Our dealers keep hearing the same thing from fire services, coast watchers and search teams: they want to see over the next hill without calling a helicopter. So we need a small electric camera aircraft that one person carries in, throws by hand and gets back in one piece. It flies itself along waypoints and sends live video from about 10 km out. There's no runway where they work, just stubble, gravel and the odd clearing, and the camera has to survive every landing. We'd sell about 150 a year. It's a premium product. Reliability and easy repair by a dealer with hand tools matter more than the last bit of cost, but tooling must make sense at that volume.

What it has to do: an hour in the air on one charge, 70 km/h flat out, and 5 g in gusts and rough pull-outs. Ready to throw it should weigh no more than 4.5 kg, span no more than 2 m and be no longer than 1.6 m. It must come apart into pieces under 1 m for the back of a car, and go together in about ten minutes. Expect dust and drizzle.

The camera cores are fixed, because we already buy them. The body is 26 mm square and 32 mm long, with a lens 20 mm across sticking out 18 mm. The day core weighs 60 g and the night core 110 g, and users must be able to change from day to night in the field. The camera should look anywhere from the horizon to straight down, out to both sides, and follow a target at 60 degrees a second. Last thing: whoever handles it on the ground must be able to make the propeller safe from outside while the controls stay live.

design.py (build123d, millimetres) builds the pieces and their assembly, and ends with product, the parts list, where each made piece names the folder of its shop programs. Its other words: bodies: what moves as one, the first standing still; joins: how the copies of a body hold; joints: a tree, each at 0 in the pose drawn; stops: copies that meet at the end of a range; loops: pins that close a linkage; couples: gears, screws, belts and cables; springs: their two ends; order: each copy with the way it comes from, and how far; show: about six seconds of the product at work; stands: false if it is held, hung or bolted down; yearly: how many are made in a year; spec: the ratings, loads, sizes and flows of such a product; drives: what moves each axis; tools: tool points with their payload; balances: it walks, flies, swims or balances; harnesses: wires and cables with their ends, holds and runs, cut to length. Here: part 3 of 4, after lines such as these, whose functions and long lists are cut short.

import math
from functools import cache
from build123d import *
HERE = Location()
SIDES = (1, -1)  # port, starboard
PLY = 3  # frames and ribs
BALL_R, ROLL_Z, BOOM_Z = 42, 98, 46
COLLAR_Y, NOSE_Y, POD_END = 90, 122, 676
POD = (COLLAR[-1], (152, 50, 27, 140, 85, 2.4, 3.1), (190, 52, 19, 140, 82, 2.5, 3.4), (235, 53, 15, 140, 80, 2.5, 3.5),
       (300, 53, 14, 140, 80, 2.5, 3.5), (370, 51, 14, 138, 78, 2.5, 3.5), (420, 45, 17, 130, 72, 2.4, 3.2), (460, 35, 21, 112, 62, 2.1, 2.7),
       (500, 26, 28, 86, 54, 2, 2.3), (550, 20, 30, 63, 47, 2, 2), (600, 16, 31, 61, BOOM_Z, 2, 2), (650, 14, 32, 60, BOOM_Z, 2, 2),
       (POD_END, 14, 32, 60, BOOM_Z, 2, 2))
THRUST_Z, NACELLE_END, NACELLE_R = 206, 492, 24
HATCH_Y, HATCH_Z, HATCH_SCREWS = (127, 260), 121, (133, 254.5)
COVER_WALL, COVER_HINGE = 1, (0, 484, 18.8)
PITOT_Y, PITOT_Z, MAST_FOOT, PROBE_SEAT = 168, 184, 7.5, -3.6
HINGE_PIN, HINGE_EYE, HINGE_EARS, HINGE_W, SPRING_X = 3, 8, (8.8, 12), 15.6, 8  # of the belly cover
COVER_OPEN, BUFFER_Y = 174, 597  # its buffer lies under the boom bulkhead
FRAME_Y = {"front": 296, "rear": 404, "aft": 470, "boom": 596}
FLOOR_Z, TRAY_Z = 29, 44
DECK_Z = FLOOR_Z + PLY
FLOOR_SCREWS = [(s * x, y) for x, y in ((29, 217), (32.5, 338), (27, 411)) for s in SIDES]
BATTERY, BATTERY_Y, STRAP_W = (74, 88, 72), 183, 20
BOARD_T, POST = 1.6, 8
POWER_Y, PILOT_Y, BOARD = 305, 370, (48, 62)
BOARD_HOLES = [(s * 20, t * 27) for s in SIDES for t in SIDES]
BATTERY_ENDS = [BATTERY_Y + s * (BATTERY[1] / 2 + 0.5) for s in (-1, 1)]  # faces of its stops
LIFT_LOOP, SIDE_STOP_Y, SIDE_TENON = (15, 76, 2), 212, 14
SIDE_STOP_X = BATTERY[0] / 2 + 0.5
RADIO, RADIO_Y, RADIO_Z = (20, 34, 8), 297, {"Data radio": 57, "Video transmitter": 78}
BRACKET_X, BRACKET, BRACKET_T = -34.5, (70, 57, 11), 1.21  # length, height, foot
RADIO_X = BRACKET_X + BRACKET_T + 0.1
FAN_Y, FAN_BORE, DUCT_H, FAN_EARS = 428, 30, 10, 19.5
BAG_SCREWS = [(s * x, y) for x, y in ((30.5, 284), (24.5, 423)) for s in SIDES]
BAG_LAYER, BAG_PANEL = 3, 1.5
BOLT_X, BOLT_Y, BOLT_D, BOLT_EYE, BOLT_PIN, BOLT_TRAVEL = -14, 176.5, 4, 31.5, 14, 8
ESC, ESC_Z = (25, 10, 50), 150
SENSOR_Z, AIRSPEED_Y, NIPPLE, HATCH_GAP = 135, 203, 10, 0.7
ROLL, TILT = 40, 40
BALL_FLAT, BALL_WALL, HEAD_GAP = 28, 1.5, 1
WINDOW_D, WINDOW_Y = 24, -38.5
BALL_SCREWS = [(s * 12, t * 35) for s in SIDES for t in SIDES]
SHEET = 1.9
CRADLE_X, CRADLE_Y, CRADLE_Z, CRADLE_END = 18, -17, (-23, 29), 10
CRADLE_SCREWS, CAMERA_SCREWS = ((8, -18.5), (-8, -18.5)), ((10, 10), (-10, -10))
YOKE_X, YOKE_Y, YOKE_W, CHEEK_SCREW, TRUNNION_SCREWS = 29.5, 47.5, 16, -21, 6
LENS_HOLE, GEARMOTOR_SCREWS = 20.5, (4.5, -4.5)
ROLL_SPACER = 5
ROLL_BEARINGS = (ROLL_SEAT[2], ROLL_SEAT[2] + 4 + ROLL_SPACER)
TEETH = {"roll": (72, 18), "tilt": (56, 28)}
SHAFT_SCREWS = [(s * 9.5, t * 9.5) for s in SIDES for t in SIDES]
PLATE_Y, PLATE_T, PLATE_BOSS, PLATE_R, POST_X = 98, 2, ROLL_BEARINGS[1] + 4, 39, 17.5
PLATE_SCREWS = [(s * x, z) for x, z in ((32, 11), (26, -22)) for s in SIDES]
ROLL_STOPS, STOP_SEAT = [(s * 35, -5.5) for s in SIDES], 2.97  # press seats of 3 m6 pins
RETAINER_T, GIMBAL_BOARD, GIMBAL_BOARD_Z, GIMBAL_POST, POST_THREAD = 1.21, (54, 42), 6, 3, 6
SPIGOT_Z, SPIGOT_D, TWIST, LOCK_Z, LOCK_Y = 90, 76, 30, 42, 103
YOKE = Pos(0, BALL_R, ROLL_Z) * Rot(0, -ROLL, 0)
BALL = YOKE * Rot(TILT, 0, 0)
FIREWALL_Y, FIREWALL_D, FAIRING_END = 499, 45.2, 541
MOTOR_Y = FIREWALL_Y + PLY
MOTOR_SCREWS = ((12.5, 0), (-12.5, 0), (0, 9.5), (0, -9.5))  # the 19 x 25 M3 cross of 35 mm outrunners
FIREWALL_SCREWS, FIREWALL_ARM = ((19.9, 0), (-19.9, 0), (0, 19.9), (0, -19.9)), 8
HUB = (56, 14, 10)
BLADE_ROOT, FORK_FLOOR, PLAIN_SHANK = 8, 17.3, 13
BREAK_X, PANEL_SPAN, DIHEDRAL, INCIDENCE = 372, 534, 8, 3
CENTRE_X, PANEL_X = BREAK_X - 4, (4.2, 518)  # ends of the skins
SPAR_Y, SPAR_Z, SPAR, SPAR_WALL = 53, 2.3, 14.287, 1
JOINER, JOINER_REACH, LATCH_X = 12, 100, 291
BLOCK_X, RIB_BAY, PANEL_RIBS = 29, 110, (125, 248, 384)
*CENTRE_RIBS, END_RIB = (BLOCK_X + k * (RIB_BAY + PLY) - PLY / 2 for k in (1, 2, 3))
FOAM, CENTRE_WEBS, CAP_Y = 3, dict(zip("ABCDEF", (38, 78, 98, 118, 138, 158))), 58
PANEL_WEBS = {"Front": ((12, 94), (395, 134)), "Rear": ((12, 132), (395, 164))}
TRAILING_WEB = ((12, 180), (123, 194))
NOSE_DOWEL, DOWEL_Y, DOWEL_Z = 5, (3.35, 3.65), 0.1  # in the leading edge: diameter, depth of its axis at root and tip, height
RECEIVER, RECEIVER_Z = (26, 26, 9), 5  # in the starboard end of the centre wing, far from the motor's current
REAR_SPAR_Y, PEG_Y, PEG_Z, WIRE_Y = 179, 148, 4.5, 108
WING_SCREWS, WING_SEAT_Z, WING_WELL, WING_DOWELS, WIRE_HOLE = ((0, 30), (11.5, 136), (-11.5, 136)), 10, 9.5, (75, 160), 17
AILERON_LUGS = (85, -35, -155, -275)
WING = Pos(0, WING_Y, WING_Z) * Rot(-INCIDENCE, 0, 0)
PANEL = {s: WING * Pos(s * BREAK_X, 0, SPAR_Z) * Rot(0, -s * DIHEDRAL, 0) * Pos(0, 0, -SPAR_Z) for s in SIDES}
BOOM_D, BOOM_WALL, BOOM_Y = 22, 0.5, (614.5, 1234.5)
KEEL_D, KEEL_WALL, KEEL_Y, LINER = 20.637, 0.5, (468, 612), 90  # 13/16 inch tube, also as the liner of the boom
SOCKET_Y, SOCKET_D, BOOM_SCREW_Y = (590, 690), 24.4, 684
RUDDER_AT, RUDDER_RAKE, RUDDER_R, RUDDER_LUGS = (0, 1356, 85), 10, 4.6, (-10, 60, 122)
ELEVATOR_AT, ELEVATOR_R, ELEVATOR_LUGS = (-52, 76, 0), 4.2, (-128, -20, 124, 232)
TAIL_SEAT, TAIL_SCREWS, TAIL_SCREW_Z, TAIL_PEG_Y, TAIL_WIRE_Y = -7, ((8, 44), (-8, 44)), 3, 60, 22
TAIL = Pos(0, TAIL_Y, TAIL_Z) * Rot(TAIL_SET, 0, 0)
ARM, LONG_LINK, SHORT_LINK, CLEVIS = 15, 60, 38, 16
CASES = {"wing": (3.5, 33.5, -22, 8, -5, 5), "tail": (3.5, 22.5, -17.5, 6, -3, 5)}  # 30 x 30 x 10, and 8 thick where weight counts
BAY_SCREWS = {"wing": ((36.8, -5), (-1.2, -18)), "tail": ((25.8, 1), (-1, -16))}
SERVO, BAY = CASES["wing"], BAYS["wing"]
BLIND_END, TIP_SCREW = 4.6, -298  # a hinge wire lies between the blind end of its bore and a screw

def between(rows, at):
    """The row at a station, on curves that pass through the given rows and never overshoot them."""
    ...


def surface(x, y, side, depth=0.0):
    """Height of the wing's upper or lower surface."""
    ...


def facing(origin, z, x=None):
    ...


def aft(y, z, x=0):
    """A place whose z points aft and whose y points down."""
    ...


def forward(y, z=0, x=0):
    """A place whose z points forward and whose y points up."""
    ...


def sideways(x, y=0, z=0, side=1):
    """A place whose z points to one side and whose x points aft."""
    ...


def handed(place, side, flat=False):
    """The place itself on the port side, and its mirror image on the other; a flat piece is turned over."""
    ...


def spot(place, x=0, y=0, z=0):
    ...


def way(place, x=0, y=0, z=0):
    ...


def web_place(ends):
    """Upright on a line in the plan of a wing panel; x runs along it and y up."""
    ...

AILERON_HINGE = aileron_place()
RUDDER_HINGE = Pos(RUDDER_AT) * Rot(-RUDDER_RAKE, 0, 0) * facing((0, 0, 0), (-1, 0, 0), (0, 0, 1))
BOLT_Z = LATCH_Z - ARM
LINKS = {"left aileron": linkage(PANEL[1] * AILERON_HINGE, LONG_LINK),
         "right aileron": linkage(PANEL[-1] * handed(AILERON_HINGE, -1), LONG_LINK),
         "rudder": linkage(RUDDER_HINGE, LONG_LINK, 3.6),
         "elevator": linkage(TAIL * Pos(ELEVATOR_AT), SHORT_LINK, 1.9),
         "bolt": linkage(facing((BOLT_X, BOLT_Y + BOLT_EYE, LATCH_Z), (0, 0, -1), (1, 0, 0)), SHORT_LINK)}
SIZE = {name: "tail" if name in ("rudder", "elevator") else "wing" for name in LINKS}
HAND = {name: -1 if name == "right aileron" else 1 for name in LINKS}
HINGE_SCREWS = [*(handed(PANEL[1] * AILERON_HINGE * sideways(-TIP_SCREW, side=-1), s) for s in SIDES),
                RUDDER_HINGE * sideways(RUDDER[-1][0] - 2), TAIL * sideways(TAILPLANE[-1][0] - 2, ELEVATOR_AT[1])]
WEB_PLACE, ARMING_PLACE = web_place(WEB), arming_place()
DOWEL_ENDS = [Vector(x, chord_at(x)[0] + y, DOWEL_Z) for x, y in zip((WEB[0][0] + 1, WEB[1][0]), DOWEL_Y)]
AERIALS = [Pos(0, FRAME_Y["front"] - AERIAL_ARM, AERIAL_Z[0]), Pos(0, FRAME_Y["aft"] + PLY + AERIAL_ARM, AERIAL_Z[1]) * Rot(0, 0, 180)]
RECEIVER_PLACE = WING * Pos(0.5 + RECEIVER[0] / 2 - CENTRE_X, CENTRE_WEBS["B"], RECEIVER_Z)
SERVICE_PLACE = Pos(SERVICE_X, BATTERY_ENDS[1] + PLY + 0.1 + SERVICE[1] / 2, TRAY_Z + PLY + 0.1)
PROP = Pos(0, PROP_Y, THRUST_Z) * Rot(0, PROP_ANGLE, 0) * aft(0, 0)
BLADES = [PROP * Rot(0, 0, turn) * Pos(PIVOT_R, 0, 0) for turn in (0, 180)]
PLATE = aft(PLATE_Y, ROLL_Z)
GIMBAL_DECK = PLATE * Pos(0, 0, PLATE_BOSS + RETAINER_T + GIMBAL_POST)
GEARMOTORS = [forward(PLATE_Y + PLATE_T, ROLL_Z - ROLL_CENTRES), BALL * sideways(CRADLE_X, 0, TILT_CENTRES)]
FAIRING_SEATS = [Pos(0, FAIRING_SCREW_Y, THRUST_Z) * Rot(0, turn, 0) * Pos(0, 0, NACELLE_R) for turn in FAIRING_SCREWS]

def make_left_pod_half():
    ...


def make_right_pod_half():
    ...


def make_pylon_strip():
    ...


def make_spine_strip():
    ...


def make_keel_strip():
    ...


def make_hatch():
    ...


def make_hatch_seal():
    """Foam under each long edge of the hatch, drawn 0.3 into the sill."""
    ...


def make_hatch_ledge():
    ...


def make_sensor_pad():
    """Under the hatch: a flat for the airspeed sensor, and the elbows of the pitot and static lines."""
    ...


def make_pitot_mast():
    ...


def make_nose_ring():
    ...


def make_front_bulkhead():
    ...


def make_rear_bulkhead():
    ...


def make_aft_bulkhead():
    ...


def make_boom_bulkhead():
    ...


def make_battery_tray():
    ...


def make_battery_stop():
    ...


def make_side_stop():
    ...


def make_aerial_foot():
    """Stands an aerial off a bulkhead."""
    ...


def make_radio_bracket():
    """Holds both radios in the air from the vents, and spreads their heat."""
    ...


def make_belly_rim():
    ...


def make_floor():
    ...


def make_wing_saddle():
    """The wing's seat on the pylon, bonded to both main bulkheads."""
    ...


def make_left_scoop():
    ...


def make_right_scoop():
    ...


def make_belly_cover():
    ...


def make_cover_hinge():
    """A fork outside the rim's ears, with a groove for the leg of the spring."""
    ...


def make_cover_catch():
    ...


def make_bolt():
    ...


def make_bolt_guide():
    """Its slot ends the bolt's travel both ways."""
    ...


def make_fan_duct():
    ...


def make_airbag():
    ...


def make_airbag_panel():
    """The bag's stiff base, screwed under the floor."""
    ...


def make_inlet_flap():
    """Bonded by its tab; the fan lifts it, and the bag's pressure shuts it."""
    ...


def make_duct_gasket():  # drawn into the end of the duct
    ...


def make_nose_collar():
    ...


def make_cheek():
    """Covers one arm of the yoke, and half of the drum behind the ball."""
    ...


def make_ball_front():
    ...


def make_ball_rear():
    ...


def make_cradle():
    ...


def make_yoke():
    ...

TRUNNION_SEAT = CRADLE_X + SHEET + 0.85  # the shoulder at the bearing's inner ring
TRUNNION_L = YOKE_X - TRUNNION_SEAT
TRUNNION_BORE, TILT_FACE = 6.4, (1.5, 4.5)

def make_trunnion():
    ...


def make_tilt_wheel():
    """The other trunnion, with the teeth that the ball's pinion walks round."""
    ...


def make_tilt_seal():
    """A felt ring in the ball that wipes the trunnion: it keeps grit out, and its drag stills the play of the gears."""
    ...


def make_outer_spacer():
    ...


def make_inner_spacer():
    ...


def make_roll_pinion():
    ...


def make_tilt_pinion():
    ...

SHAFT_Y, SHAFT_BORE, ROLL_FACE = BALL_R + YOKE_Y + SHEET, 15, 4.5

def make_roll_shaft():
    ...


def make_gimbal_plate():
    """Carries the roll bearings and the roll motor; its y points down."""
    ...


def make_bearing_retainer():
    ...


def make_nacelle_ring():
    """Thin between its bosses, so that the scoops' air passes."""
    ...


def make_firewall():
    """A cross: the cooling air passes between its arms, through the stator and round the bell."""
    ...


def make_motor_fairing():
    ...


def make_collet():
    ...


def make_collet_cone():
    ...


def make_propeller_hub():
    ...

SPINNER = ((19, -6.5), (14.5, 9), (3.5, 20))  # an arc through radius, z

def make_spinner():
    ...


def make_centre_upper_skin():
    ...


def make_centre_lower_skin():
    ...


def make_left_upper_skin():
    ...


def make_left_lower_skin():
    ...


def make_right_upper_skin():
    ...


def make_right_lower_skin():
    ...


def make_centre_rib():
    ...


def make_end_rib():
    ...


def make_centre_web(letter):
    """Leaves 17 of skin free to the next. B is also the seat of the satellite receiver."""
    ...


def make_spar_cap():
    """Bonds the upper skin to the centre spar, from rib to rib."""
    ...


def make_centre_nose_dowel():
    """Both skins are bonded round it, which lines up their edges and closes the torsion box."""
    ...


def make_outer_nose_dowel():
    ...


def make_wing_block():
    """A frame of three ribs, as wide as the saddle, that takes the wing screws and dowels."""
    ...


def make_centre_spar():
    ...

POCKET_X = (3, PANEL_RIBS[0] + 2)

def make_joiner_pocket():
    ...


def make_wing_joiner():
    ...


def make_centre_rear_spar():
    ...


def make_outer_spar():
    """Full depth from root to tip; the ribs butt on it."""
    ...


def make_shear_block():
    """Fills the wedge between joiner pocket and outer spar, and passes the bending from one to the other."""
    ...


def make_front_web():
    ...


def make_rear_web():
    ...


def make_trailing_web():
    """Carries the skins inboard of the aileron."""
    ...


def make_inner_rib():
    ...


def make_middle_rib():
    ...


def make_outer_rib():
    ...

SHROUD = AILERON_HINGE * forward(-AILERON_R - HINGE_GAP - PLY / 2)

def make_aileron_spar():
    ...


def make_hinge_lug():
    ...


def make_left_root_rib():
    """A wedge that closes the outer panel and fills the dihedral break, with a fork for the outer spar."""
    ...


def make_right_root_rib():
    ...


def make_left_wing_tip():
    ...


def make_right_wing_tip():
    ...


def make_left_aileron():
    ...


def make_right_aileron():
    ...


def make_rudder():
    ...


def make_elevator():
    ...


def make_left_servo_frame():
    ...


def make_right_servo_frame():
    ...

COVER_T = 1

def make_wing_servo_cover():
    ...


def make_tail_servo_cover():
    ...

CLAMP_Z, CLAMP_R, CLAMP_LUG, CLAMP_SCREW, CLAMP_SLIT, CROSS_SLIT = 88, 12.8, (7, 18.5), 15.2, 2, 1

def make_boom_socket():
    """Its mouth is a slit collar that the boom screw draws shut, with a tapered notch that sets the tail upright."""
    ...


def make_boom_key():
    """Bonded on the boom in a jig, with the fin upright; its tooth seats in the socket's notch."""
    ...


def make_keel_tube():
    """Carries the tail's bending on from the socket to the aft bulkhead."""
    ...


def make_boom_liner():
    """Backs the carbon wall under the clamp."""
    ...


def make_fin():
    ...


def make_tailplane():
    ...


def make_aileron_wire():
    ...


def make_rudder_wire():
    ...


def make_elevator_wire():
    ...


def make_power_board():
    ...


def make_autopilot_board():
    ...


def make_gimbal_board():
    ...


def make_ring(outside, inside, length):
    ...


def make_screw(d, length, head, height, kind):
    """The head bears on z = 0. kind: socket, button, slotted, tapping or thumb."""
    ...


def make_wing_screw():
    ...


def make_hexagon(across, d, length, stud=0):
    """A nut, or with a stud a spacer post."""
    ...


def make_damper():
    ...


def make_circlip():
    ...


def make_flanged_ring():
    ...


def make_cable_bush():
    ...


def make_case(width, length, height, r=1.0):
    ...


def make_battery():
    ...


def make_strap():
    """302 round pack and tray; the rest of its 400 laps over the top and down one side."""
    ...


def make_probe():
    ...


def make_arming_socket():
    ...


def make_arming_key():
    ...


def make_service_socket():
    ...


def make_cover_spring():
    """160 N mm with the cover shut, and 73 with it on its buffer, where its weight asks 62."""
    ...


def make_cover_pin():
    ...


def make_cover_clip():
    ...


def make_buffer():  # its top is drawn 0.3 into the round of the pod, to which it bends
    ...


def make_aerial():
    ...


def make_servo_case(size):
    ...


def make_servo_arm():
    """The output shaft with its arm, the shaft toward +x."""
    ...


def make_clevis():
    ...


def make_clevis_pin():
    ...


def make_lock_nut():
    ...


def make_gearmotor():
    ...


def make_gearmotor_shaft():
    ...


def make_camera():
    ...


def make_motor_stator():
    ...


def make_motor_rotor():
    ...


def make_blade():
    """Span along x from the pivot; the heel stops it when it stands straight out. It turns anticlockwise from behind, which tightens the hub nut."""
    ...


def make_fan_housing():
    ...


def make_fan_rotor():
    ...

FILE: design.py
# name: standard, and its thread, length, head, head height and kind
TAPPING_SHORT, TAPPING_LONG = ((f"TAPPING 2.2x{n}", 2.2, n, 4.2, 1.8, "tapping") for n in (6.5, 9.5))
CAP_M2 = {n: (f"ISO4762 M2x{n}", 2, n, 3.8, 2, "socket") for n in (3, 5, 6, 10)}
BUTTON_M3 = {n: (f"ISO7380 M3x{n}", 3, n, 5.7, 1.65, "button") for n in (4, 5, 8, 12, 16, 25)}
SCREWS = {"Cover screw": TAPPING_SHORT, "Fairing screw": TAPPING_SHORT, "Plate screw": TAPPING_SHORT, "Cradle screw": TAPPING_SHORT,
          "Fan screw": TAPPING_SHORT, "Hinge screw": TAPPING_SHORT, "Firewall screw": TAPPING_LONG, "Ball half screw": TAPPING_LONG,
          "Floor screw": ("TAPPING 2.9x9.5", 2.9, 9.5, 5.5, 2.4, "tapping"),
          "Cheek screw": CAP_M2[3], "Camera screw": CAP_M2[5], "Gimbal board screw": CAP_M2[10], "Yoke screw": CAP_M2[5], "Trunnion screw": CAP_M2[6],
          "Gearmotor screw": ("ISO4762 M1.6x4", 1.6, 4, 3, 1.6, "socket"),
          "Board screw": BUTTON_M3[5], "Motor screw": BUTTON_M3[8], "Spinner screw": BUTTON_M3[12],
          "Boom screw": ("ISO4762 M3x14", 3, 14, 5.5, 3, "socket"), "Bag screw": BUTTON_M3[4], "Tail screw": BUTTON_M3[16], "Nose screw": BUTTON_M3[25],
          "Blade bolt": (f"stainless blade bolt M3x20 with {PLAIN_SHANK} of plain shank", 3, 20, 5.5, 3, "socket"),
          "Hatch screw": ("stainless knurled thumb screw M3x8 with locking patch", 3, 8, 8, 3, "thumb"),
          "Saddle screw": ("nylon slotted cheese head screw M5x25", 5, 25, 8.5, 3.3, "slotted")}

if __name__ == "__main__":
    screw = {name: make_screw(*sizes[1:]) for name, sizes in SCREWS.items()}
    servos = {size: [(link["servo"] * Rot(0, 90 - 90 * HAND[name], 0), HAND[name]) for name, link in LINKS.items() if SIZE[name] == size] for size in CASES}
    arms = {size: [link["servo"] * Rot(0, 0, 90 - 90 * HAND[name]) for name, link in LINKS.items() if SIZE[name] == size] for size in CASES}
    rod_ends = [link["rod"] * end for link in LINKS.values() for end in (HERE, Pos(0, link["link"]) * Rot(0, 0, 180))]
    posts = {middle: [Pos(u, middle + v, DECK_Z) for u, v in BOARD_HOLES] for middle in (POWER_Y, PILOT_Y)}
    bolt_place, fan_place, firewall = aft(BOLT_Y, BOLT_Z, BOLT_X), Pos(0, FAN_Y, DECK_Z + DUCT_H), aft(FIREWALL_Y, THRUST_Z)
    wheel, small = TEETH["tilt"]
    mesh = 180 / small + (90 + TILT) % (360 / wheel) * wheel / small
    centre_rib, pocket, joiner, lug = make_centre_rib(), make_joiner_pocket(), make_wing_joiner(), make_hinge_lug()
    outer_spar, aileron_spar, aileron_wire = make_outer_spar(), make_aileron_spar(), make_aileron_wire()
    inner_rib, middle_rib, outer_rib = make_inner_rib(), make_middle_rib(), make_outer_rib()
    servo_arm, clevis, clevis_pin = make_servo_arm(), make_clevis(), make_clevis_pin()
    cheek, gearmotor, blade, aerial, damper = make_cheek(), make_gearmotor(), make_blade(), make_aerial(), make_damper()
    assembly = Compound(children=[
        HERE * make_left_pod_half(),  # Left pod half-1
        HERE * make_right_pod_half(),  # Right pod half-1
        HERE * make_nose_ring(),  # Nose ring-1
        HERE * make_pylon_strip(),  # Pylon strip-1
        HERE * make_spine_strip(),  # Spine strip-1
        HERE * make_keel_strip(),  # Keel strip-1
        forward(FRAME_Y["front"] + PLY) * make_front_bulkhead(),  # Front bulkhead-1
        forward(FRAME_Y["rear"] + PLY) * make_rear_bulkhead(),  # Rear bulkhead-1
        forward(FRAME_Y["aft"] + PLY) * make_aft_bulkhead(),  # Aft bulkhead-1
        forward(FRAME_Y["boom"] + PLY) * make_boom_bulkhead(),  # Boom bulkhead-1
        Pos(0, 0, TRAY_Z) * make_battery_tray(),  # Battery tray-1
        forward(BATTERY_ENDS[1] + PLY, TRAY_Z) * make_battery_stop(),  # Battery stop-1
        *[sideways(x, SIDE_STOP_Y, TRAY_Z) * make_side_stop() for x in (SIDE_STOP_X, -SIDE_STOP_X - PLY)],  # Side stop
        SERVICE_PLACE * make_service_socket(),  # Service socket-1
        ARMING_PLACE * make_arming_socket(),  # Arming socket-1
        ARMING_PLACE * make_arming_key(),  # Arming key-1
        Pos(0, BATTERY_Y, TRAY_Z + PLY) * make_battery(),  # Battery-1
        Pos(0, BATTERY_Y, TRAY_Z) * make_strap(),  # Battery strap-1
        HERE * make_hatch_ledge(),  # Hatch ledge-1
        HERE * make_hatch(),  # Hatch-1
        *[handed(Pos(0, 0, HATCH_Z - 0.5), s, True) * make_hatch_seal() for s in SIDES],  # Hatch seal
        *[Pos(0, y, 138.3) * make_ring(4, 3, -6) for y in HATCH_SCREWS],  # Insert
        forward(NOSE_Y, LOCK_Z) * make_ring(4, 3, -6),  # Insert-3
        TAIL * Pos(*TAIL_SCREWS[0], TAIL_SEAT) * make_ring(4, 3, -6),  # Insert-4
        TAIL * Pos(*TAIL_SCREWS[1], TAIL_SEAT) * make_ring(4, 3, -6),  # Insert-5
        *[Pos(0, y, POD[0][3]) * screw["Hatch screw"] for y in HATCH_SCREWS],  # Hatch screw
        HERE * make_sensor_pad(),  # Sensor pad-1
        HERE * make_pitot_mast(),  # Pitot mast-1
        forward(PITOT_Y + PROBE_SEAT, PITOT_Z) * make_probe(),  # Pitot tube-1
        Pos(0, AIRSPEED_Y, SENSOR_Z - 11.1) * make_case(20, 16, 11),  # Airspeed sensor-1
        RECEIVER_PLACE * make_case(*RECEIVER),  # Satellite receiver-1
        HERE * make_wing_saddle(),  # Wing saddle-1
        *[WING * Pos(*p, -6.2) * make_ring(6, 5, -6) for p in WING_SCREWS],  # Saddle insert
        *[WING * Pos(0, y, -11) * make_ring(6, 0, 16) for y in WING_DOWELS],  # Saddle dowel
        *[WING * Pos(*p, WING_SEAT_Z) * screw["Saddle screw"] for p in WING_SCREWS],  # Saddle screw
        HERE * make_left_scoop(),  # Left scoop-1
        HERE * make_right_scoop(),  # Right scoop-1
        HERE * make_belly_rim(),  # Belly rim-1
        Pos(0, 0, FLOOR_Z) * make_floor(),  # Floor-1
        *[Pos(x, y, FLOOR_Z) * Rot(180, 0, 0) * screw["Floor screw"] for x, y in FLOOR_SCREWS],  # Floor screw
        *[place * make_ring(4, 3, -PLY) for place in posts[POWER_Y] + posts[PILOT_Y] + [Pos(*p, DECK_Z) for p in BAG_SCREWS]],  # Floor insert
        *[place * make_hexagon(5, 3, POST, PLY) for place in posts[POWER_Y]],  # Board post
        *[place * damper for place in posts[PILOT_Y]],  # Damper
        Pos(0, POWER_Y, DECK_Z + POST) * make_power_board(),  # Power board-1
        Pos(0, PILOT_Y, DECK_Z + POST) * make_autopilot_board(),  # Autopilot board-1
        *[place * Pos(0, 0, POST + BOARD_T) * screw["Board screw"] for place in posts[POWER_Y] + posts[PILOT_Y]],  # Board screw
        sideways(BRACKET_X, RADIO_Y, DECK_Z + 0.1) * make_radio_bracket(),  # Radio bracket-1
        Pos(RADIO_X, RADIO_Y, RADIO_Z["Data radio"]) * Rot(0, 90, 0) * make_case(*RADIO),  # Data radio-1
        Pos(RADIO_X, RADIO_Y, RADIO_Z["Video transmitter"]) * Rot(0, 90, 0) * make_case(*RADIO),  # Video transmitter-1
        *[place * make_aerial_foot() for place in AERIALS],  # Aerial foot
        *[place * aerial for place in AERIALS],  # Aerial
        Pos(0, FAN_Y, DECK_Z) * make_fan_duct(),  # Fan duct-1
        fan_place * make_fan_housing(),  # Fan housing-1
        fan_place * make_fan_rotor(),  # Fan rotor-1
        *[fan_place * Pos(0, s * FAN_EARS, 2) * screw["Fan screw"] for s in SIDES],  # Fan screw
        Pos(0, 0, FLOOR_Z - BAG_PANEL) * make_airbag_panel(),  # Airbag panel-1
        Pos(0, FAN_Y, FLOOR_Z) * make_duct_gasket(),  # Duct gasket-1
        Pos(0, FAN_Y, FLOOR_Z - BAG_PANEL - 0.55) * make_inlet_flap(),  # Inlet flap-1
        *[Pos(*p, FLOOR_Z - BAG_PANEL) * Rot(180, 0, 0) * screw["Bag screw"] for p in BAG_SCREWS],  # Bag screw
        HERE * make_airbag(),  # Airbag-1
        bolt_place * make_bolt_guide(),  # Bolt guide-1
        bolt_place * make_bolt(),  # Bolt-1
        bolt_place * facing((-3, 0, BOLT_PIN), (1, 0, 0)) * make_ring(1.5, 0, 6),  # Bolt pin-1
        HERE * make_belly_cover(),  # Belly cover-1
        HERE * make_cover_hinge(),  # Cover hinge-1
        HERE * make_cover_catch(),  # Cover catch-1
        sideways(-HINGE_W, *COVER_HINGE[1:]) * make_cover_pin(),  # Cover pin-1
        sideways(HINGE_W + 0.2, *COVER_HINGE[1:]) * make_cover_clip(),  # Cover clip-1
        Pos(COVER_HINGE) * make_cover_spring(),  # Cover spring-1
        Pos(0, BUFFER_Y, between(POD, BUFFER_Y)[2] + 0.3) * make_buffer(),  # Cover buffer-1
        Pos(0, FRAME_Y["rear"] + PLY + 0.1 + ESC[1] / 2, ESC_Z - ESC[2] / 2) * make_case(*ESC),  # Motor controller-1
        HERE * make_nacelle_ring(),  # Nacelle ring-1
        firewall * make_firewall(),  # Firewall-1
        *[firewall * Pos(*p, PLY) * screw["Firewall screw"] for p in FIREWALL_SCREWS],  # Firewall screw
        *[firewall * Pos(*p, 0) * Rot(180, 0, 0) * screw["Motor screw"] for p in MOTOR_SCREWS],  # Motor screw
        aft(MOTOR_Y, THRUST_Z) * make_motor_stator(),  # Motor stator-1
        aft(MOTOR_Y, THRUST_Z) * make_motor_rotor(),  # Motor rotor-1
        HERE * make_motor_fairing(),  # Motor fairing-1
        *[place * screw["Fairing screw"] for place in FAIRING_SEATS],  # Fairing screw
        PROP * make_collet(),  # Collet-1
        PROP * make_collet_cone(),  # Collet cone-1
        PROP * make_propeller_hub(),  # Propeller hub-1
        PROP * Pos(0, 0, HUB[2] / 2) * make_hexagon(13, 8, 6.8),  # Hub nut-1
        PROP * make_spinner(),  # Spinner-1
        PROP * Pos(0, 0, SPINNER[-1][1]) * screw["Spinner screw"],  # Spinner screw-1
        *[place * blade for place in BLADES],  # Propeller blade
        *[place * aft(HUB[1] / 2, 0) * screw["Blade bolt"] for place in BLADES],  # Blade bolt
        *[place * forward(-HUB[1] / 2) * make_lock_nut() for place in BLADES],  # Blade nut
        HERE * make_nose_collar(),  # Nose collar-1
        forward(LOCK_Y, LOCK_Z) * screw["Nose screw"],  # Nose screw-1
        PLATE * make_gimbal_plate(),  # Gimbal plate-1
        *[forward(PLATE_Y, ROLL_Z + z, x) * screw["Plate screw"] for x, z in PLATE_SCREWS],  # Plate screw
        *[aft(BALL_R + YOKE_Y, ROLL_Z + z, x) * make_ring(3, 0, 16) for x, z in ROLL_STOPS],  # Stop pin
        *[PLATE * Pos(0, 0, z) * make_ring(27, 23.46, 4) for z in ROLL_BEARINGS],  # Roll bearing outer
        *[PLATE * Pos(0, 0, z) * make_ring(23.4, 20, 4) for z in ROLL_BEARINGS],  # Roll bearing inner
        PLATE * Pos(0, 0, ROLL_BEARINGS[1] - ROLL_SPACER) * make_outer_spacer(),  # Outer spacer-1
        PLATE * Pos(0, 0, ROLL_BEARINGS[1] - ROLL_SPACER) * make_inner_spacer(),  # Inner spacer-1
        PLATE * Pos(0, 0, PLATE_BOSS) * make_bearing_retainer(),  # Bearing retainer-1
        PLATE * Pos(0, 0, PLATE_BOSS) * make_circlip(),  # Circlip-1
        *[GIMBAL_DECK * Pos(s * POST_X, 0, -GIMBAL_POST) * make_ring(4, 2.2, GIMBAL_POST) for s in SIDES],  # Gimbal post
        GIMBAL_DECK * make_gimbal_board(),  # Gimbal board-1
        *[GIMBAL_DECK * Pos(s * POST_X, 0, BOARD_T) * screw["Gimbal board screw"] for s in SIDES],  # Gimbal board screw
        YOKE * aft(YOKE_Y + SHEET, 0) * make_roll_shaft(),  # Roll shaft-1
        *[place * gearmotor for place in GEARMOTORS],  # Gearmotor
        *[place * Rot(0, 0, angle) * make_gearmotor_shaft() for place, angle in zip(GEARMOTORS, (0, mesh))],  # Gearmotor shaft
        *[place * Pos(x, 0, t) * screw["Gearmotor screw"] for place, t in zip(GEARMOTORS, (PLATE_T, SHEET)) for x in GEARMOTOR_SCREWS],  # Gearmotor screw
        GEARMOTORS[0] * Pos(0, 0, 4) * make_roll_pinion(),  # Roll pinion-1
        GEARMOTORS[1] * Pos(0, 0, 3.9) * Rot(0, 0, mesh) * make_tilt_pinion(),  # Tilt pinion-1
        YOKE * make_yoke(),  # Yoke-1
        *[YOKE * forward(YOKE_Y, z, x) * screw["Yoke screw"] for x, z in SHAFT_SCREWS],  # Yoke screw
        YOKE * sideways(TRUNNION_SEAT) * make_tilt_wheel(),  # Tilt wheel-1
        YOKE * sideways(TRUNNION_SEAT, side=-1) * make_trunnion(),  # Trunnion-1
        YOKE * sideways(YOKE_X + SHEET + 0.5, side=-1) * make_cable_bush(),  # Cable bush-1
        *[YOKE * sideways(YOKE_X + SHEET, t * TRUNNION_SCREWS, 0, s) * screw["Trunnion screw"] for s in SIDES for t in SIDES],  # Trunnion screw
        *[YOKE * Rot(0, angle, 0) * cheek for angle in (0, 180)],  # Cheek
        *[YOKE * sideways(YOKE_X + SHEET + 1.2, CHEEK_SCREW, 0, s) * screw["Cheek screw"] for s in SIDES],  # Cheek screw

        *[BALL * sideways(CRADLE_X - 0.8, side=s) * make_flanged_ring() for s in SIDES],  # Tilt bearing outer
        *[BALL * sideways(CRADLE_X - 0.8, side=s) * make_ring(9.94, 8, 3.5) for s in SIDES],  # Tilt bearing inner
        BALL * make_cradle(),  # Cradle-1
        *[BALL * sideways(BALL_FLAT - BALL_WALL - 1.05, side=s) * make_tilt_seal() for s in SIDES],  # Tilt seal
        BALL * forward(CRADLE_Y) * make_camera(),  # Camera-1
        *[BALL * forward(CRADLE_Y - SHEET, z, x) * screw["Camera screw"] for x, z in CAMERA_SCREWS],  # Camera screw
        *[BALL * aft(CRADLE_Y, z, x) * screw["Cradle screw"] for x, z in CRADLE_SCREWS],  # Cradle screw
        BALL * make_ball_front(),  # Ball front-1
        BALL * make_ball_rear(),  # Ball rear-1
        BALL * aft(WINDOW_Y + 0.1, 0) * make_ring(WINDOW_D, 0, 2),  # Window-1
        *[BALL * aft(3, z, x) * screw["Ball half screw"] for x, z in BALL_SCREWS],  # Ball half screw
        WING * make_centre_lower_skin(),  # Centre lower skin-1
        WING * make_centre_upper_skin(),  # Centre upper skin-1
        WING * Pos(0, SPAR_Y, SPAR_Z) * make_centre_spar(),  # Centre spar-1
        WING * forward(REAR_SPAR_Y + PLY) * make_centre_rear_spar(),  # Centre rear spar-1
        WING * make_wing_block(),  # Wing block-1
        *[WING * sideways(s * x) * centre_rib for s in SIDES for x in CENTRE_RIBS],  # Centre rib
        *[WING * sideways(s * END_RIB) * make_end_rib() for s in SIDES],  # End rib
        *[handed(WING * forward(CENTRE_WEBS["A"]), s, True) * make_centre_web("A") for s in SIDES],  # Centre web A
        *[handed(WING * forward(CENTRE_WEBS["B"]), s, True) * make_centre_web("B") for s in SIDES],  # Centre web B
        *[handed(WING * forward(CENTRE_WEBS["C"]), s, True) * make_centre_web("C") for s in SIDES],  # Centre web C
        *[handed(WING * forward(CENTRE_WEBS["D"]), s, True) * make_centre_web("D") for s in SIDES],  # Centre web D
        *[handed(WING * forward(CENTRE_WEBS["E"]), s, True) * make_centre_web("E") for s in SIDES],  # Centre web E
        *[handed(WING * forward(CENTRE_WEBS["F"]), s, True) * make_centre_web("F") for s in SIDES],  # Centre web F
        *[handed(WING * forward(CAP_Y, 0, x - PLY / 2 - RIB_BAY), s, True) * make_spar_cap() for s in SIDES for x in (*CENTRE_RIBS, END_RIB)],  # Spar cap
        WING * sideways((PLY + 1) / 2 - END_RIB, DOWEL_Y[0], DOWEL_Z) * make_centre_nose_dowel(),  # Centre nose dowel-1
        *[WING * Pos(s * LATCH_X, SPAR_Y, surface(0, SPAR_Y - 4, -1) - 0.06) * Rot(180, 0, 0) * make_wing_screw() for s in SIDES],  # Joiner screw
        *[handed(WING * forward(SPAR_Y, SPAR_Z, BREAK_X), s, True) * joiner for s in SIDES],  # Wing joiner
        *[WING * sideways(CENTRE_X - 8, PEG_Y, PEG_Z, s) * make_ring(4, 0, 20) for s in SIDES],  # Wing peg
        PANEL[1] * make_left_lower_skin(),  # Left lower skin-1
        PANEL[1] * make_left_upper_skin(),  # Left upper skin-1
        PANEL[1] * make_left_root_rib(),  # Left root rib-1
        PANEL[1] * make_left_wing_tip(),  # Left wing tip-1
        PANEL[-1] * make_right_lower_skin(),  # Right lower skin-1
        PANEL[-1] * make_right_upper_skin(),  # Right upper skin-1
        PANEL[-1] * make_right_root_rib(),  # Right root rib-1
        PANEL[-1] * make_right_wing_tip(),  # Right wing tip-1
        *[PANEL[s] * Pos(s * sum(POCKET_X) / 2, SPAR_Y, SPAR_Z) * pocket for s in SIDES],  # Joiner pocket
        *[handed(PANEL[1] * WEB_PLACE, s, True) * outer_spar for s in SIDES],  # Outer spar
        *[handed(PANEL[1] * Pos(0, 0, SPAR_Z), s, True) * make_shear_block() for s in SIDES],  # Shear block
        *[handed(PANEL[1] * web_place(PANEL_WEBS["Front"]), s, True) * make_front_web() for s in SIDES],  # Front web
        *[handed(PANEL[1] * web_place(PANEL_WEBS["Rear"]), s, True) * make_rear_web() for s in SIDES],  # Rear web
        *[handed(PANEL[1] * web_place(TRAILING_WEB), s, True) * make_trailing_web() for s in SIDES],  # Trailing web
        *[handed(PANEL[1] * facing(DOWEL_ENDS[0], DOWEL_ENDS[1] - DOWEL_ENDS[0]), s) * make_outer_nose_dowel() for s in SIDES],  # Outer nose dowel
        *[handed(PANEL[1] * SHROUD, s, True) * aileron_spar for s in SIDES],  # Aileron spar
        *[PANEL[s] * sideways(s * PANEL_RIBS[0]) * inner_rib for s in SIDES],  # Inner rib
        *[PANEL[s] * sideways(s * PANEL_RIBS[1]) * middle_rib for s in SIDES],  # Middle rib
        *[PANEL[s] * sideways(s * PANEL_RIBS[2]) * outer_rib for s in SIDES],  # Outer rib
        *[handed(PANEL[1] * AILERON_HINGE * sideways(x), s, True) * lug for s in SIDES for x in AILERON_LUGS],  # Hinge lug
        *[handed(PANEL[1] * AILERON_HINGE * sideways(0.4 - AILERON_LUGS[0] - BLIND_END, side=-1), s) * aileron_wire for s in SIDES],  # Aileron wire
        LINKS["left aileron"]["hinge"] * make_left_aileron(),  # Left aileron-1
        LINKS["right aileron"]["hinge"] * make_right_aileron(),  # Right aileron-1
        *[LINKS[name]["servo"] * make_left_servo_frame() for name in ("left aileron", "bolt")],  # Left servo frame
        LINKS["right aileron"]["servo"] * make_right_servo_frame(),  # Right servo frame-1
        aft(SOCKET_Y[0], BOOM_Z) * make_boom_socket(),  # Boom socket-1
        aft(KEEL_Y[0], BOOM_Z) * make_keel_tube(),  # Keel tube-1
        aft(BOOM_Y[0], BOOM_Z) * make_ring(BOOM_D, BOOM_D - 2 * BOOM_WALL, BOOM_Y[1] - BOOM_Y[0]),  # Boom-1
        aft(BOOM_Y[0], BOOM_Z) * make_boom_liner(),  # Boom liner-1
        aft(SOCKET_Y[1], BOOM_Z) * make_boom_key(),  # Boom key-1
        sideways(CLAMP_LUG[0], BOOM_SCREW_Y, BOOM_Z - CLAMP_SCREW) * screw["Boom screw"],  # Boom screw-1
        HERE * make_fin(),  # Fin-1
        RUDDER_HINGE * make_rudder(),  # Rudder-1
        RUDDER_HINGE * sideways(RUDDER_LUGS[0] - BLIND_END + 0.4) * make_rudder_wire(),  # Rudder wire-1
        TAIL * make_tailplane(),  # Tailplane-1
        TAIL * Pos(ELEVATOR_AT) * make_elevator(),  # Elevator-1
        TAIL * Pos(ELEVATOR_AT) * sideways(ELEVATOR_LUGS[0] - BLIND_END + 0.4) * make_elevator_wire(),  # Elevator wire-1
        TAIL * Pos(0, TAIL_PEG_Y, TAIL_SEAT - 6) * make_ring(3, 0, 12),  # Tail peg-1
        *[TAIL * Pos(*p, TAIL_SCREW_Z) * screw["Tail screw"] for p in TAIL_SCREWS],  # Tail screw
        *[place * screw["Hinge screw"] for place in HINGE_SCREWS],  # Hinge screw
        *[place * make_servo_case("wing") for place, _ in servos["wing"]],  # Wing servo
        *[place * servo_arm for place in arms["wing"]],  # Wing servo arm
        *[place * Pos(0, 0, hand * (SERVO[5] + COVER_T / 2)) * make_wing_servo_cover() for place, hand in servos["wing"]],  # Wing servo cover
        *[place * make_servo_case("tail") for place, _ in servos["tail"]],  # Tail servo
        *[place * servo_arm for place in arms["tail"]],  # Tail servo arm
        *[place * Pos(0, 0, hand * (SERVO[5] + COVER_T / 2)) * make_tail_servo_cover() for place, hand in servos["tail"]],  # Tail servo cover
        *[link["servo"] * Pos(HAND[name] * x, y, SERVO[5] + COVER_T) * screw["Cover screw"] for name, link in LINKS.items() for x, y in BAY_SCREWS[SIZE[name]]],  # Cover screw
        *[link["rod"] * forward(10) * make_ring(2, 0, 20 - LONG_LINK) for link in LINKS.values() if link["link"] == LONG_LINK],  # Long pushrod
        *[link["rod"] * forward(10) * make_ring(2, 0, 20 - SHORT_LINK) for link in LINKS.values() if link["link"] == SHORT_LINK],  # Short pushrod
        *[place * aft(CLEVIS, 0) * make_hexagon(4, 2, 1.6) for place in rod_ends],  # Rod nut
        *[place * clevis for place in rod_ends],  # Clevis
        *[link["rod"] * sideways(-2.5, y) * clevis_pin for link in LINKS.values() for y in (0, link["link"])],  # Clevis pin
    ])


# ---------------------------------------------------------------- the product

def copies(name, last, first=1):
    return [f"{name}-{k}" for k in range(first, last + 1)]


def one(*names):
    return [f"{name}-1" for name in names]


def thread(d, start, end, male=False):
    return {"male": male, "d": d, "pitch": {1.6: 0.35, 2: 0.4, 3: 0.5, 4: 0.7, 5: 0.8, 8: 1.25}[d], "from": list(start), "to": list(end)}


def tapped(d, centres, z0, z1):
    return [thread(d, (*p, z0), (*p, z1)) for p in centres]


def made(material, finish, *names):
    return {name: {"folder": name.lower().replace(" ", "_"), "material": material, "finish": finish} for name in names}


def bought(what, grams, finish, material, threads=()):
    return {"bought": what, "grams": grams, "finish": finish, "material": material, "threads": list(threads)}


def joined(kind, these, those):
    return [[a, b, kind] for a in these for b in those]


def put(names, towards=None, travel=40):
    return {"put": names if isinstance(names, list) else [names], **({"from": list(towards), "travel": travel} if towards else {})}


def group(name, *work):
    return {"group": name, "steps": list(work)}


PORT, STARBOARD, AFT, AHEAD, UP, DOWN = (1, 0, 0), (-1, 0, 0), (0, 1, 0), (0, -1, 0), (0, 0, 1), (0, 0, -1)
GREY, NAVY, BLACK, ALLOY, STAINLESS = "#b4b6b3 paint", "#1c2433 paint", "black plastic", "aluminium 6061-T6", "stainless steel 304"
OUTRUNNER = "brushless outrunner motor 3536, 900 rpm/V, 14.8 V 540 W"
TAIL_SERVO = "micro servo 23.5x19x8, 6 V, metal gears 250:1, ball bearing, 0.38 N m"
WING_SERVO = "wing servo 30x30x10, 6 V, metal gears 250:1, ball bearing, 0.52 N m"
GEARMOTOR = "12 mm gear motor 6 V 298:1 with magnetic encoder, D shaft 3 x 8"
FAN = "30 mm ducted fan with intake guard, brushless motor with built-in driver, 14.8 V 25 W"
POD_STRIPS, WEBS = ("Pylon strip", "Spine strip", "Keel strip"), [f"Centre web {letter}" for letter in CENTRE_WEBS]
ARMING_UNIT = "arming plug: sealed panel holder with a pull-out blade fuse, 32 V 25 A"
PIECES = {
    **made("PC-ABS", GREY, "Left pod half", "Right pod half", "Hatch", "Centre upper skin", "Centre lower skin", "Left upper skin", "Left lower skin",
           "Right upper skin", "Right lower skin", "Wing servo cover", "Tail servo cover"),
    **made("PC-ABS", NAVY, "Belly cover"),
    **made("PC-ABS", BLACK, "Airbag panel", *POD_STRIPS),
    **made("PA12", NAVY, "Cover hinge"),
    **made("PA12", GREY, "Pitot mast", "Wing saddle", "Left scoop", "Right scoop", "Belly rim", "Motor fairing", "Nose collar", "Cheek", "Ball front",
           "Ball rear", "Left root rib", "Right root rib", "Left wing tip", "Right wing tip", "Left aileron", "Right aileron", "Fin", "Rudder",
           "Tailplane", "Elevator", "Boom key"),
    **made("PA12", "grey plastic", "Nose ring", "Hatch ledge", "Sensor pad", "Fan duct", "Bolt guide", "Cover catch", "Nacelle ring", "Wing block",
           "Left servo frame", "Right servo frame", "Aerial foot"),
    **made("plywood", "plywood", "Front bulkhead", "Rear bulkhead", "Aft bulkhead", "Boom bulkhead", "Battery tray", "Battery stop", "Floor",
           "Side stop", "Centre rib", "End rib", "Centre rear spar", "Shear block", "Aileron spar", "Inner rib", "Middle rib", "Outer rib"),
    **made("spruce", "spruce", "Outer spar", "Centre nose dowel", "Outer nose dowel"),
    **made("foam", "white foam", *WEBS, "Spar cap", "Front web", "Rear web", "Trailing web"),
    **made("foam", "grey foam", "Hatch seal", "Duct gasket"),
    **made("felt", "dark grey felt", "Tilt seal"),
    **made("phenolic laminate", BLACK, "Firewall", "Hinge lug"),
    **made("fabric", "dark grey fabric", "Airbag", "Inlet flap"),
    **made(ALLOY, "aluminium", "Centre spar", "Joiner pocket", "Wing joiner", "Gimbal plate", "Collet cone", "Outer spacer", "Inner spacer"),
    **made(ALLOY, GREY, "Boom socket", "Spinner"),
    **made("aluminium 7075-T6", "aluminium", "Keel tube", "Boom liner", "Aileron wire", "Rudder wire", "Elevator wire"),
    **made("aluminium 7075-T6", "aluminium", "Collet", "Propeller hub", "Roll shaft", "Tilt wheel", "Trunnion"),
    **made("aluminium 5052-H32", "aluminium", "Yoke", "Cradle", "Bearing retainer", "Radio bracket"),
    **made("brass C360", "brass", "Roll pinion", "Tilt pinion", "Bolt"),
    **made("FR4", "green plastic", "Power board", "Autopilot board", "Gimbal board"),
    **{name: {"bought": sizes[0]} for name, sizes in SCREWS.items()},
    **{name: {"bought": what} for name, what in (
        ("Insert", "INSERT M3x6"), ("Saddle insert", "INSERT M5x6"), ("Cover buffer", "FOOT 10x5"),
        ("Bolt pin", "ISO2338 1.5x6"), ("Cover clip", "DIN6799 2.3"), ("Stop pin", "ISO2338 3x16"),
        ("Wing peg", "ISO2338 4x20"), ("Tail peg", "ISO2338 3x12"), ("Hub nut", "ISO4032 M8"), ("Blade nut", "ISO10511 M3"),
        ("Rod nut", "ISO4032 M2"), ("Long pushrod", f"ROD M2x{LONG_LINK - 20}"), ("Short pushrod", f"ROD M2x{SHORT_LINK - 20}"))},
    "Joiner screw": bought("stainless wing screw M4x12", 3, "stainless steel", STAINLESS, [thread(4, (0, 0, 0), (0, 0, -12), True)]),
    "Battery": bought("lithium polymer battery 4S 14.8 V 10.8 Ah with protection board, thermistor, 35 A fuse and lifting loop", 950, "dark grey plastic", "ABS"),
    "Battery strap": {**bought("hook-and-loop strap 20 x 400", 7, "black fabric", "fabric"), "flexible": True},
    "Pitot tube": bought("pitot-static tube 4 x 34", 2, "stainless steel", STAINLESS),
    "Boom": bought("roll-wrapped carbon fibre tube 22 x 21, 620 long", 33, GREY, "carbon fibre"),
    "Saddle dowel": bought("nylon dowel pin 6 x 16", 0.5, "white plastic", "PA6"),  # shears when a tip strikes
    "Cover pin": bought("headed pin with clip groove 3 x 33", 2, "stainless steel", STAINLESS),
    "Cover spring": bought("torsion spring, wire 1, 8 outside, 16 coils, 0.5 N mm a degree, preloaded 320 degrees", 2, "blackened steel", "spring steel"),
    "Arming socket": bought(ARMING_UNIT, 7, BLACK, "PA6-GF30"),
    "Arming key": bought(ARMING_UNIT, 2, "red plastic", "PA6-GF30"),
    "Service socket": bought("USB-C socket with lead", 2, BLACK, "ABS"),
    "Airspeed sensor": bought("airspeed and altitude sensor module with pitot and static ports, I2C, 5 V 0.02 W", 5, BLACK, "ABS"),
    "Satellite receiver": bought("GNSS receiver with patch antenna and compass, 5 V 0.25 W", 16, BLACK, "ABS"),
    "Data radio": bought("data radio modem, 5 V 2.5 W", 16, "aluminium", ALLOY),
    "Video transmitter": bought("video transmitter, 12 V 4 W", 18, "aluminium", ALLOY),
    "Aerial": bought("sleeve dipole antenna with coaxial lead", 6, BLACK, "ABS"),
    "Motor controller": bought("brushless motor controller 14.8 V 50 A with brake", 42, "red plastic", "ABS"),
    "Motor stator": bought(OUTRUNNER, 62, "aluminium", ALLOY, tapped(3, MOTOR_SCREWS, 0, 5.5)),
    "Motor rotor": bought(OUTRUNNER, 53, "blackened steel", "steel C45"),
    "Propeller blade": bought("folding propeller blade 10 x 6 pusher, carbon-filled nylon, 8 mm root", 6, BLACK, "PA6-GF30"),
    "Fan housing": bought(FAN, 20, BLACK, "PA6-GF30"),
    "Fan rotor": bought(FAN, 5, BLACK, "PA6-GF30"),
    "Wing servo": bought(WING_SERVO, 22, "#a02420 paint", ALLOY),
    "Wing servo arm": bought(WING_SERVO, 1, BLACK, "PA6-GF30"),
    "Tail servo": bought(TAIL_SERVO, 8, "#a02420 paint", ALLOY),
    "Tail servo arm": bought(TAIL_SERVO, 1, BLACK, "PA6-GF30"),
    "Clevis": bought("clevis M2", 0.4, "dark grey plastic", "PA6-GF30", [thread(2, (0, CLEVIS, 0), (0, 7.5, 0))]),
    "Clevis pin": bought("knurled pin 1.5 x 5", 0.07, "stainless steel", STAINLESS),
    "Gearmotor": bought(GEARMOTOR, 11, "brass", "brass C360", tapped(1.6, [(x, 0) for x in GEARMOTOR_SCREWS], 0, -3)),
    "Gearmotor shaft": bought(GEARMOTOR, 1, "stainless steel", STAINLESS),
    "Camera": bought("daylight zoom camera core with rate gyros and accelerometers, 12 V 1.5 W", 60, BLACK, ALLOY, tapped(2, CAMERA_SCREWS, 0, -5)),
    "Window": bought("coated glass window 24 x 2", 2.3, "clear", "glass"),
    "Roll bearing outer": bought("ball bearing 6704 ZZ 20x27x4", 3, "stainless steel", "stainless steel 420"),
    "Roll bearing inner": bought("ball bearing 6704 ZZ 20x27x4", 3, "stainless steel", "stainless steel 420"),
    "Tilt bearing outer": bought("flanged ball bearing MF128 ZZ 8x12x3.5", 0.7, "stainless steel", "stainless steel 420"),
    "Tilt bearing inner": bought("flanged ball bearing MF128 ZZ 8x12x3.5", 0.4, "stainless steel", "stainless steel 420"),
    "Circlip": {**bought("circlip without ears, snap ring SW 20x1.2", 1, "blackened steel", "spring steel"), "flexible": True},
    "Floor insert": bought("knurled press nut for wood, M3 x 3", 0.14, "brass", "brass C360", [thread(3, (0, 0, 0), (0, 0, -PLY))]),
    "Cable bush": bought("nylon cable bush 6.3 x 5.3 x 15", 0.15, "white plastic", "PA6"),
    "Board post": bought("hexagon spacer M3x8, male-female", 1.2, "brass", "brass C360", [thread(3, (0, 0, POST), (0, 0, 1)), thread(3, (0, 0, 0), (0, 0, -PLY), True)]),
    "Gimbal post": bought("spacer sleeve 4 x 2.2 x 3", 0.2, "brass", "brass C360"),
    "Damper": bought("vibration mount 7x8 M3, male-female", 1, "black rubber", "rubber", [thread(3, (0, 0, POST), (0, 0, POST - 4)), thread(3, (0, 0, 0), (0, 0, -PLY), True)]),
}
for name, (what, d, length, *_) in SCREWS.items():
    if what.startswith(("nylon", "stainless")):
        look = {"finish": "grey plastic", "material": "PA6"} if "nylon" in what else {"finish": "stainless steel", "material": STAINLESS}
        PIECES[name] |= {**look, "threads": [thread(d, (0, 0, -PLAIN_SHANK if name == "Blade bolt" else 0), (0, 0, -length), True)]}
for name, threads in {
    "Collet": [thread(8, (0, 0, 12), (0, 0, 4), True), thread(3, (0, 0, 12), (0, 0, 3))],
    "Gimbal plate": tapped(2, [(s * POST_X, 0) for s in SIDES], PLATE_BOSS, PLATE_BOSS - POST_THREAD),
    "Roll shaft": tapped(2, SHAFT_SCREWS, 0, ROLL_FACE),
    "Tilt wheel": tapped(2, [(s * TRUNNION_SCREWS, 0) for s in SIDES], TRUNNION_L, TILT_FACE[0]),
    "Trunnion": tapped(2, [(s * TRUNNION_SCREWS, 0) for s in SIDES], TRUNNION_L, TILT_FACE[0]),
    "Yoke": [thread(2, (s * (YOKE_X + SHEET), CHEEK_SCREW, 0), (s * YOKE_X, CHEEK_SCREW, 0)) for s in SIDES],
    "Wing joiner": [thread(4, (LATCH_X - BREAK_X, -JOINER / 2, 0), (LATCH_X - BREAK_X, JOINER / 2, 0))],
    "Boom socket": [thread(3, *((-x, CLAMP_SCREW, BOOM_SCREW_Y - SOCKET_Y[0]) for x in (CLAMP_SLIT / 2, CLAMP_LUG[0])))],
}.items():
    PIECES[name]["threads"] = threads

RODS = dict(zip(LINKS, copies("Long pushrod", 3) + copies("Short pushrod", 2)))
NUMBER = {name: k for k, name in enumerate(LINKS, 1)}
SERVOS = dict(zip(LINKS, ([f"{size} servo-{k}", f"{size} servo arm-{k}"] for size, k in (("Wing", 1), ("Wing", 2), ("Tail", 1), ("Tail", 2), ("Wing", 3)))))
THROW = {"left aileron": [-20, 20], "right aileron": [-20, 20], "rudder": [-25, 25], "elevator": [-20, 45]}
HALVES = one("Left pod half", "Right pod half")
CENTRE_SKINS = one("Centre lower skin", "Centre upper skin")
CENTRE_FOAM = [copy for web in WEBS for copy in copies(web, 2)]
PANELS = ((1, "Left", 1), (2, "Right", -1))


def pair(piece, name):
    return copies(piece, 2 * NUMBER[name], 2 * NUMBER[name] - 1)


BODIES = {
    "frame": HALVES,
    "head": [*one("Roll shaft", "Circlip", "Yoke", "Tilt wheel", "Trunnion", "Cable bush", "Inner spacer"), *copies("Roll bearing inner", 2), *copies("Tilt bearing inner", 2),
             *copies("Yoke screw", 4), *copies("Trunnion screw", 4), *copies("Cheek", 2), *copies("Cheek screw", 2)],
    "ball": [*one("Cradle", "Camera", "Ball front", "Ball rear", "Window"), "Gearmotor-2", *copies("Gearmotor screw", 4, 3),
             *copies("Tilt bearing outer", 2), *copies("Tilt seal", 2), *copies("Camera screw", 2), *copies("Cradle screw", 2), *copies("Ball half screw", 4)],
    "roll pinion": ["Gearmotor shaft-1", "Roll pinion-1"],
    "tilt pinion": ["Gearmotor shaft-2", "Tilt pinion-1"],
    "propeller": [*one("Motor rotor", "Collet", "Collet cone", "Propeller hub", "Hub nut", "Spinner", "Spinner screw"), *copies("Blade bolt", 2), *copies("Blade nut", 2)],
    **{f"blade {k}": [f"Propeller blade-{k}"] for k in (1, 2)},
    "fan": one("Fan rotor"),
    "cover": one("Belly cover", "Cover hinge", "Cover catch"),
    "bolt": one("Bolt", "Bolt pin"),
    "arming key": one("Arming key"),
    **{f"{hand.lower()} aileron": one(f"{hand} aileron") for _, hand, _ in PANELS},
    **{name.lower(): [*one(name, f"{name} wire"), f"Hinge screw-{NUMBER[name.lower()]}"] for name in ("Rudder", "Elevator")},
    **{f"{name} servo": SERVOS[name][1:] for name in LINKS},
    **{f"{name} rod": [RODS[name], *pair("Rod nut", name), *pair("Clevis", name), *pair("Clevis pin", name)] for name in LINKS},
}


def hinge(name, on, place, axis, moves=None, **more):
    return {"name": name, "type": "hinge", "on": on, "moves": moves or name, "at": spot(place), "axis": way(place, *axis), **more}


JOINTS = [
    hinge("camera roll", "frame", YOKE, AFT, "head", range=[ROLL - 90, ROLL + 90]),
    hinge("camera tilt", "head", YOKE, PORT, "ball", range=[-10 - TILT, 90 - TILT]),
    hinge("roll pinion", "frame", GEARMOTORS[0], DOWN),
    hinge("tilt pinion", "ball", GEARMOTORS[1], UP),
    hinge("propeller", "frame", aft(MOTOR_Y + 15, THRUST_Z), UP),
    *(hinge(f"blade {k}", "propeller", place, AHEAD, range=[0, 90], holds_by="load") for k, place in enumerate(BLADES, 1)),  # flung open, blown shut
    hinge("fan", "frame", Pos(0, FAN_Y, DECK_Z + DUCT_H + 10), UP),
    *(hinge(name, "frame", LINKS[name]["hinge"], PORT, range=throw) for name, throw in THROW.items()),
    {"name": "bolt", "type": "slide", "on": "frame", "moves": "bolt", "at": [BOLT_X, BOLT_Y + BOLT_PIN, BOLT_Z], "axis": AFT, "range": [0, BOLT_TRAVEL]},
    *(hinge(f"{name} servo", "frame", link["servo"], PORT) for name, link in LINKS.items()),
    *(hinge(f"{name} rod", f"{name} servo", link["rod"], PORT) for name, link in LINKS.items()),
    # The bolt holds the cover shut; once it is drawn, the spring swings the cover back on its buffer, clear of the bag
    hinge("cover", "frame", Pos(COVER_HINGE), PORT, range=[0, COVER_OPEN], after={"bolt": BOLT_TRAVEL}, lifted=True),
    {"name": "arming key", "type": "slide", "on": "frame", "moves": "arming key", "at": spot(ARMING_PLACE), "axis": way(ARMING_PLACE, *UP), "range": [0, 15], "loose": True},
]

# Machine screws and rod nuts have thread locker, and those undone in the field a locking patch; neither is listed
JOINS = [
    [*HALVES, "glue"],
    *joined("glue", one("Nose ring", "Front bulkhead", "Rear bulkhead", "Aft bulkhead", "Boom bulkhead", "Battery tray", "Hatch ledge", "Wing saddle",
                        "Belly rim", "Nacelle ring", "Boom socket", "Cover buffer", *POD_STRIPS), HALVES),
    *joined("glue", one("Front bulkhead", "Rear bulkhead"), one("Wing saddle")),
    *joined("glue", copies("Saddle dowel", 2), one("Wing saddle")),
    *joined("press", copies("Saddle insert", 3), one("Wing saddle")),  # knurled, and melted in
    *([insert, host, "press"] for insert, host in zip(copies("Insert", 5), one("Nose ring", "Hatch ledge", "Nose ring", "Fin", "Fin"))),  # knurled, and melted in
    *joined("press", copies("Floor insert", 12), one("Floor")),
    *joined("glue", [*one("Radio bracket", "Fan duct", "Bolt guide"), "Left servo frame-2"], one("Floor")),
    *joined("glue", one(*RADIO_Z), one("Radio bracket")),  # heat-conducting tape, which peels off
    *joined("glue", one("Airbag", "Inlet flap", "Duct gasket"), one("Airbag panel")),
    *(join for k, frame in ((1, "Front"), (2, "Aft")) for join in joined("glue", [f"Aerial-{k}", f"{frame} bulkhead-1"], [f"Aerial foot-{k}"])),
    *joined("glue", copies("Side stop", 2), one("Battery tray")),
    *joined("glue", copies("Tilt seal", 2), one("Ball front")),
    *joined("glue", one("Satellite receiver"), ["Centre web B-2", "End rib-2"]),  # tape, which peels off
    ["Boom socket-1", "Boom-1", "clamp"],
    ["Cover clip-1", "Cover pin-1", "snap"],
    ["Motor controller-1", "Rear bulkhead-1", "glue"],  # foam tape, which peels off
    *joined("glue", one("Sensor pad", "Pitot mast") + copies("Hatch seal", 2), one("Hatch")),
    *joined("glue", one("Airspeed sensor"), one("Sensor pad")),  # foam tape, which peels off
    *([*one(a, b), "glue"] for a, b in (
        ("Left scoop", "Left pod half"), ("Right scoop", "Right pod half"), ("Boom socket", "Boom bulkhead"), ("Pitot tube", "Pitot mast"),
        ("Battery stop", "Battery tray"), ("Cable bush", "Trunnion"), ("Cover hinge", "Belly cover"), ("Cover catch", "Belly cover"),
        ("Bolt pin", "Bolt"), ("Window", "Ball front"), ("Fin", "Boom"), ("Boom liner", "Boom"), ("Boom key", "Boom"), ("Tail peg", "Fin"),
        ("Keel tube", "Boom socket"), ("Keel tube", "Aft bulkhead"), ("Arming socket", "Right pod half"), ("Service socket", "Battery stop"))),
    *joined("tie", one("Battery strap"), one("Battery", "Battery tray")),  # it closes on itself with hook and loop
    ["Collet-1", "Motor rotor-1", "clamp"],  # no screw crosses the slit: the hub nut draws the collet into its cone
    *joined("press", copies("Stop pin", 2), one("Gimbal plate")),
    *joined("glue", copies("Tilt bearing outer", 2), one("Cradle")),  # retaining compound
    *([ring, seat, "glue"] for ring, seat in zip(copies("Tilt bearing inner", 2), one("Tilt wheel", "Trunnion"))),  # retaining compound
    ["Circlip-1", "Roll shaft-1", "snap"],
    *([*BODIES[f"{axis} pinion"], "glue"] for axis in TEETH),  # retaining compound; the flat carries the torque
    *([f"Clevis pin-{k}", f"Clevis-{k}", "press"] for k in range(1, 11)),
    *joined("glue", [*copies("Centre rib", 4), *copies("End rib", 2), "Wing block-1"], CENTRE_SKINS + one("Centre spar", "Centre rear spar")),
    *joined("glue", [*one("Centre rear spar", "Centre nose dowel"), *CENTRE_FOAM], CENTRE_SKINS),
    *joined("glue", copies("Spar cap", 6), one("Centre spar", "Centre upper skin")),
    *joined("glue", one("Centre spar", "Centre upper skin"), one("Centre lower skin")),
]
for k, hand, _ in PANELS:
    skins, ribs = one(f"{hand} lower skin", f"{hand} upper skin"), [f"{rib} rib-{k}" for rib in ("Inner", "Middle", "Outer")]
    JOINS += [[*skins, "glue"], *joined("glue", [*ribs, f"Outer spar-{k}", f"Aileron spar-{k}", *one(f"{hand} root rib", f"{hand} wing tip")], skins),
              *joined("glue", [*ribs, f"{hand} root rib-1"], [f"Outer spar-{k}"]), [f"{hand} servo frame-1", skins[0], "glue"], [f"Wing peg-{k}", f"{hand} root rib-1", "glue"],
              *joined("glue", [f"Front web-{k}", f"Rear web-{k}", f"Trailing web-{k}", f"Outer nose dowel-{k}"], skins), [f"Shear block-{k}", f"Outer spar-{k}", "glue"],
              *joined("glue", [skins[0], f"Shear block-{k}", f"{hand} root rib-1", f"Wing joiner-{k}"], [f"Joiner pocket-{k}"]),
              *joined("glue", copies("Hinge lug", 4 * k, 4 * k - 3), [f"Aileron spar-{k}"])]


def servo_steps(name):
    link = LINKS[name]
    out, along = way(link["servo"], *UP), way(link["rod"], *AFT)
    first, second = pair("Clevis", name)
    return [put(SERVOS[name], out), put(SERVOS[name][0].replace("-", " cover-"), out), put(pair("Cover screw", name), out),
            group(f"{name} rod", put(first), put(RODS[name], along), *(put(nut, along) for nut in pair("Rod nut", name)), put(second, along)),
            put(f"@{name} rod", out), put(pair("Clevis pin", name), way(link["rod"], *PORT), 10)]


def panel_steps(k, hand, side):
    up, inward, name = way(PANEL[side], *UP), way(PANEL[side], -side), f"{hand.lower()} aileron"
    line = LINKS[name]["hinge"]
    return [group(f"{hand} wing", put(f"{hand} lower skin-1"), put(f"Joiner pocket-{k}", up), put(f"{hand} root rib-1", inward),
                  put([f"Outer spar-{k}", f"Aileron spar-{k}", f"{hand} servo frame-1"], up),
                  put([f"{rib} rib-{k}" for rib in ("Inner", "Middle", "Outer")], up), put(f"{hand} wing tip-1", up),
                  put([f"Shear block-{k}", f"Front web-{k}", f"Rear web-{k}", f"Trailing web-{k}", f"Outer nose dowel-{k}"], up),
                  put(copies("Hinge lug", 4 * k, 4 * k - 3), way(line, *AFT)), put(f"Wing joiner-{k}", inward, 120), put(f"Wing peg-{k}", (-side, 0, 0)),
                  put(f"{hand} upper skin-1", up), put(f"{hand} aileron-1", way(line, *AFT), 60), put(f"Aileron wire-{k}", way(line, -side), 410),
                  put(f"Hinge screw-{k}", way(line, -side)), *servo_steps(name)),
            put(f"@{hand} wing", (side, 0, 0), 120), put(f"Joiner screw-{k}", way(WING, *DOWN))]


WING_UP, TAIL_UP, TILT_WAY, BALL_AFT = way(WING, *UP), way(TAIL, *UP), {s: way(YOKE, s) for s in SIDES}, way(BALL, *AFT)
# One jig holds the right half, the frames, the nacelle ring, the boom socket and the saddle in line while their glue cures
ORDER = [
    put("Right pod half-1"), put(one(*POD_STRIPS), PORT, 80), put("Arming socket-1", way(ARMING_PLACE, *UP)),
    put(one("Nose ring", "Front bulkhead", "Rear bulkhead", "Aft bulkhead", "Boom bulkhead", "Battery tray", "Hatch ledge", "Nacelle ring"), PORT, 80),
    put(["Battery stop-1", *copies("Side stop", 2)], UP, 20), put("Service socket-1", PORT, 80),
    *(group(f"aerial {k}", put(f"Aerial foot-{k}"), put(f"Aerial-{k}", UP)) for k in (1, 2)),
    {"put": ["@aerial 1"], "path": [[0, 0, -50], [80, 0, 0]]}, put("@aerial 2", PORT, 80),
    group("keel", put("Boom socket-1"), put("Keel tube-1", AHEAD)), put("@keel", AFT, 230),
    put("Left pod half-1", PORT, 80), put("Wing saddle-1", UP), put("Cover buffer-1", DOWN),
    put(copies("Saddle insert", 3) + copies("Saddle dowel", 2), WING_UP), put(copies("Insert", 2), UP), put("Insert-3", AHEAD),
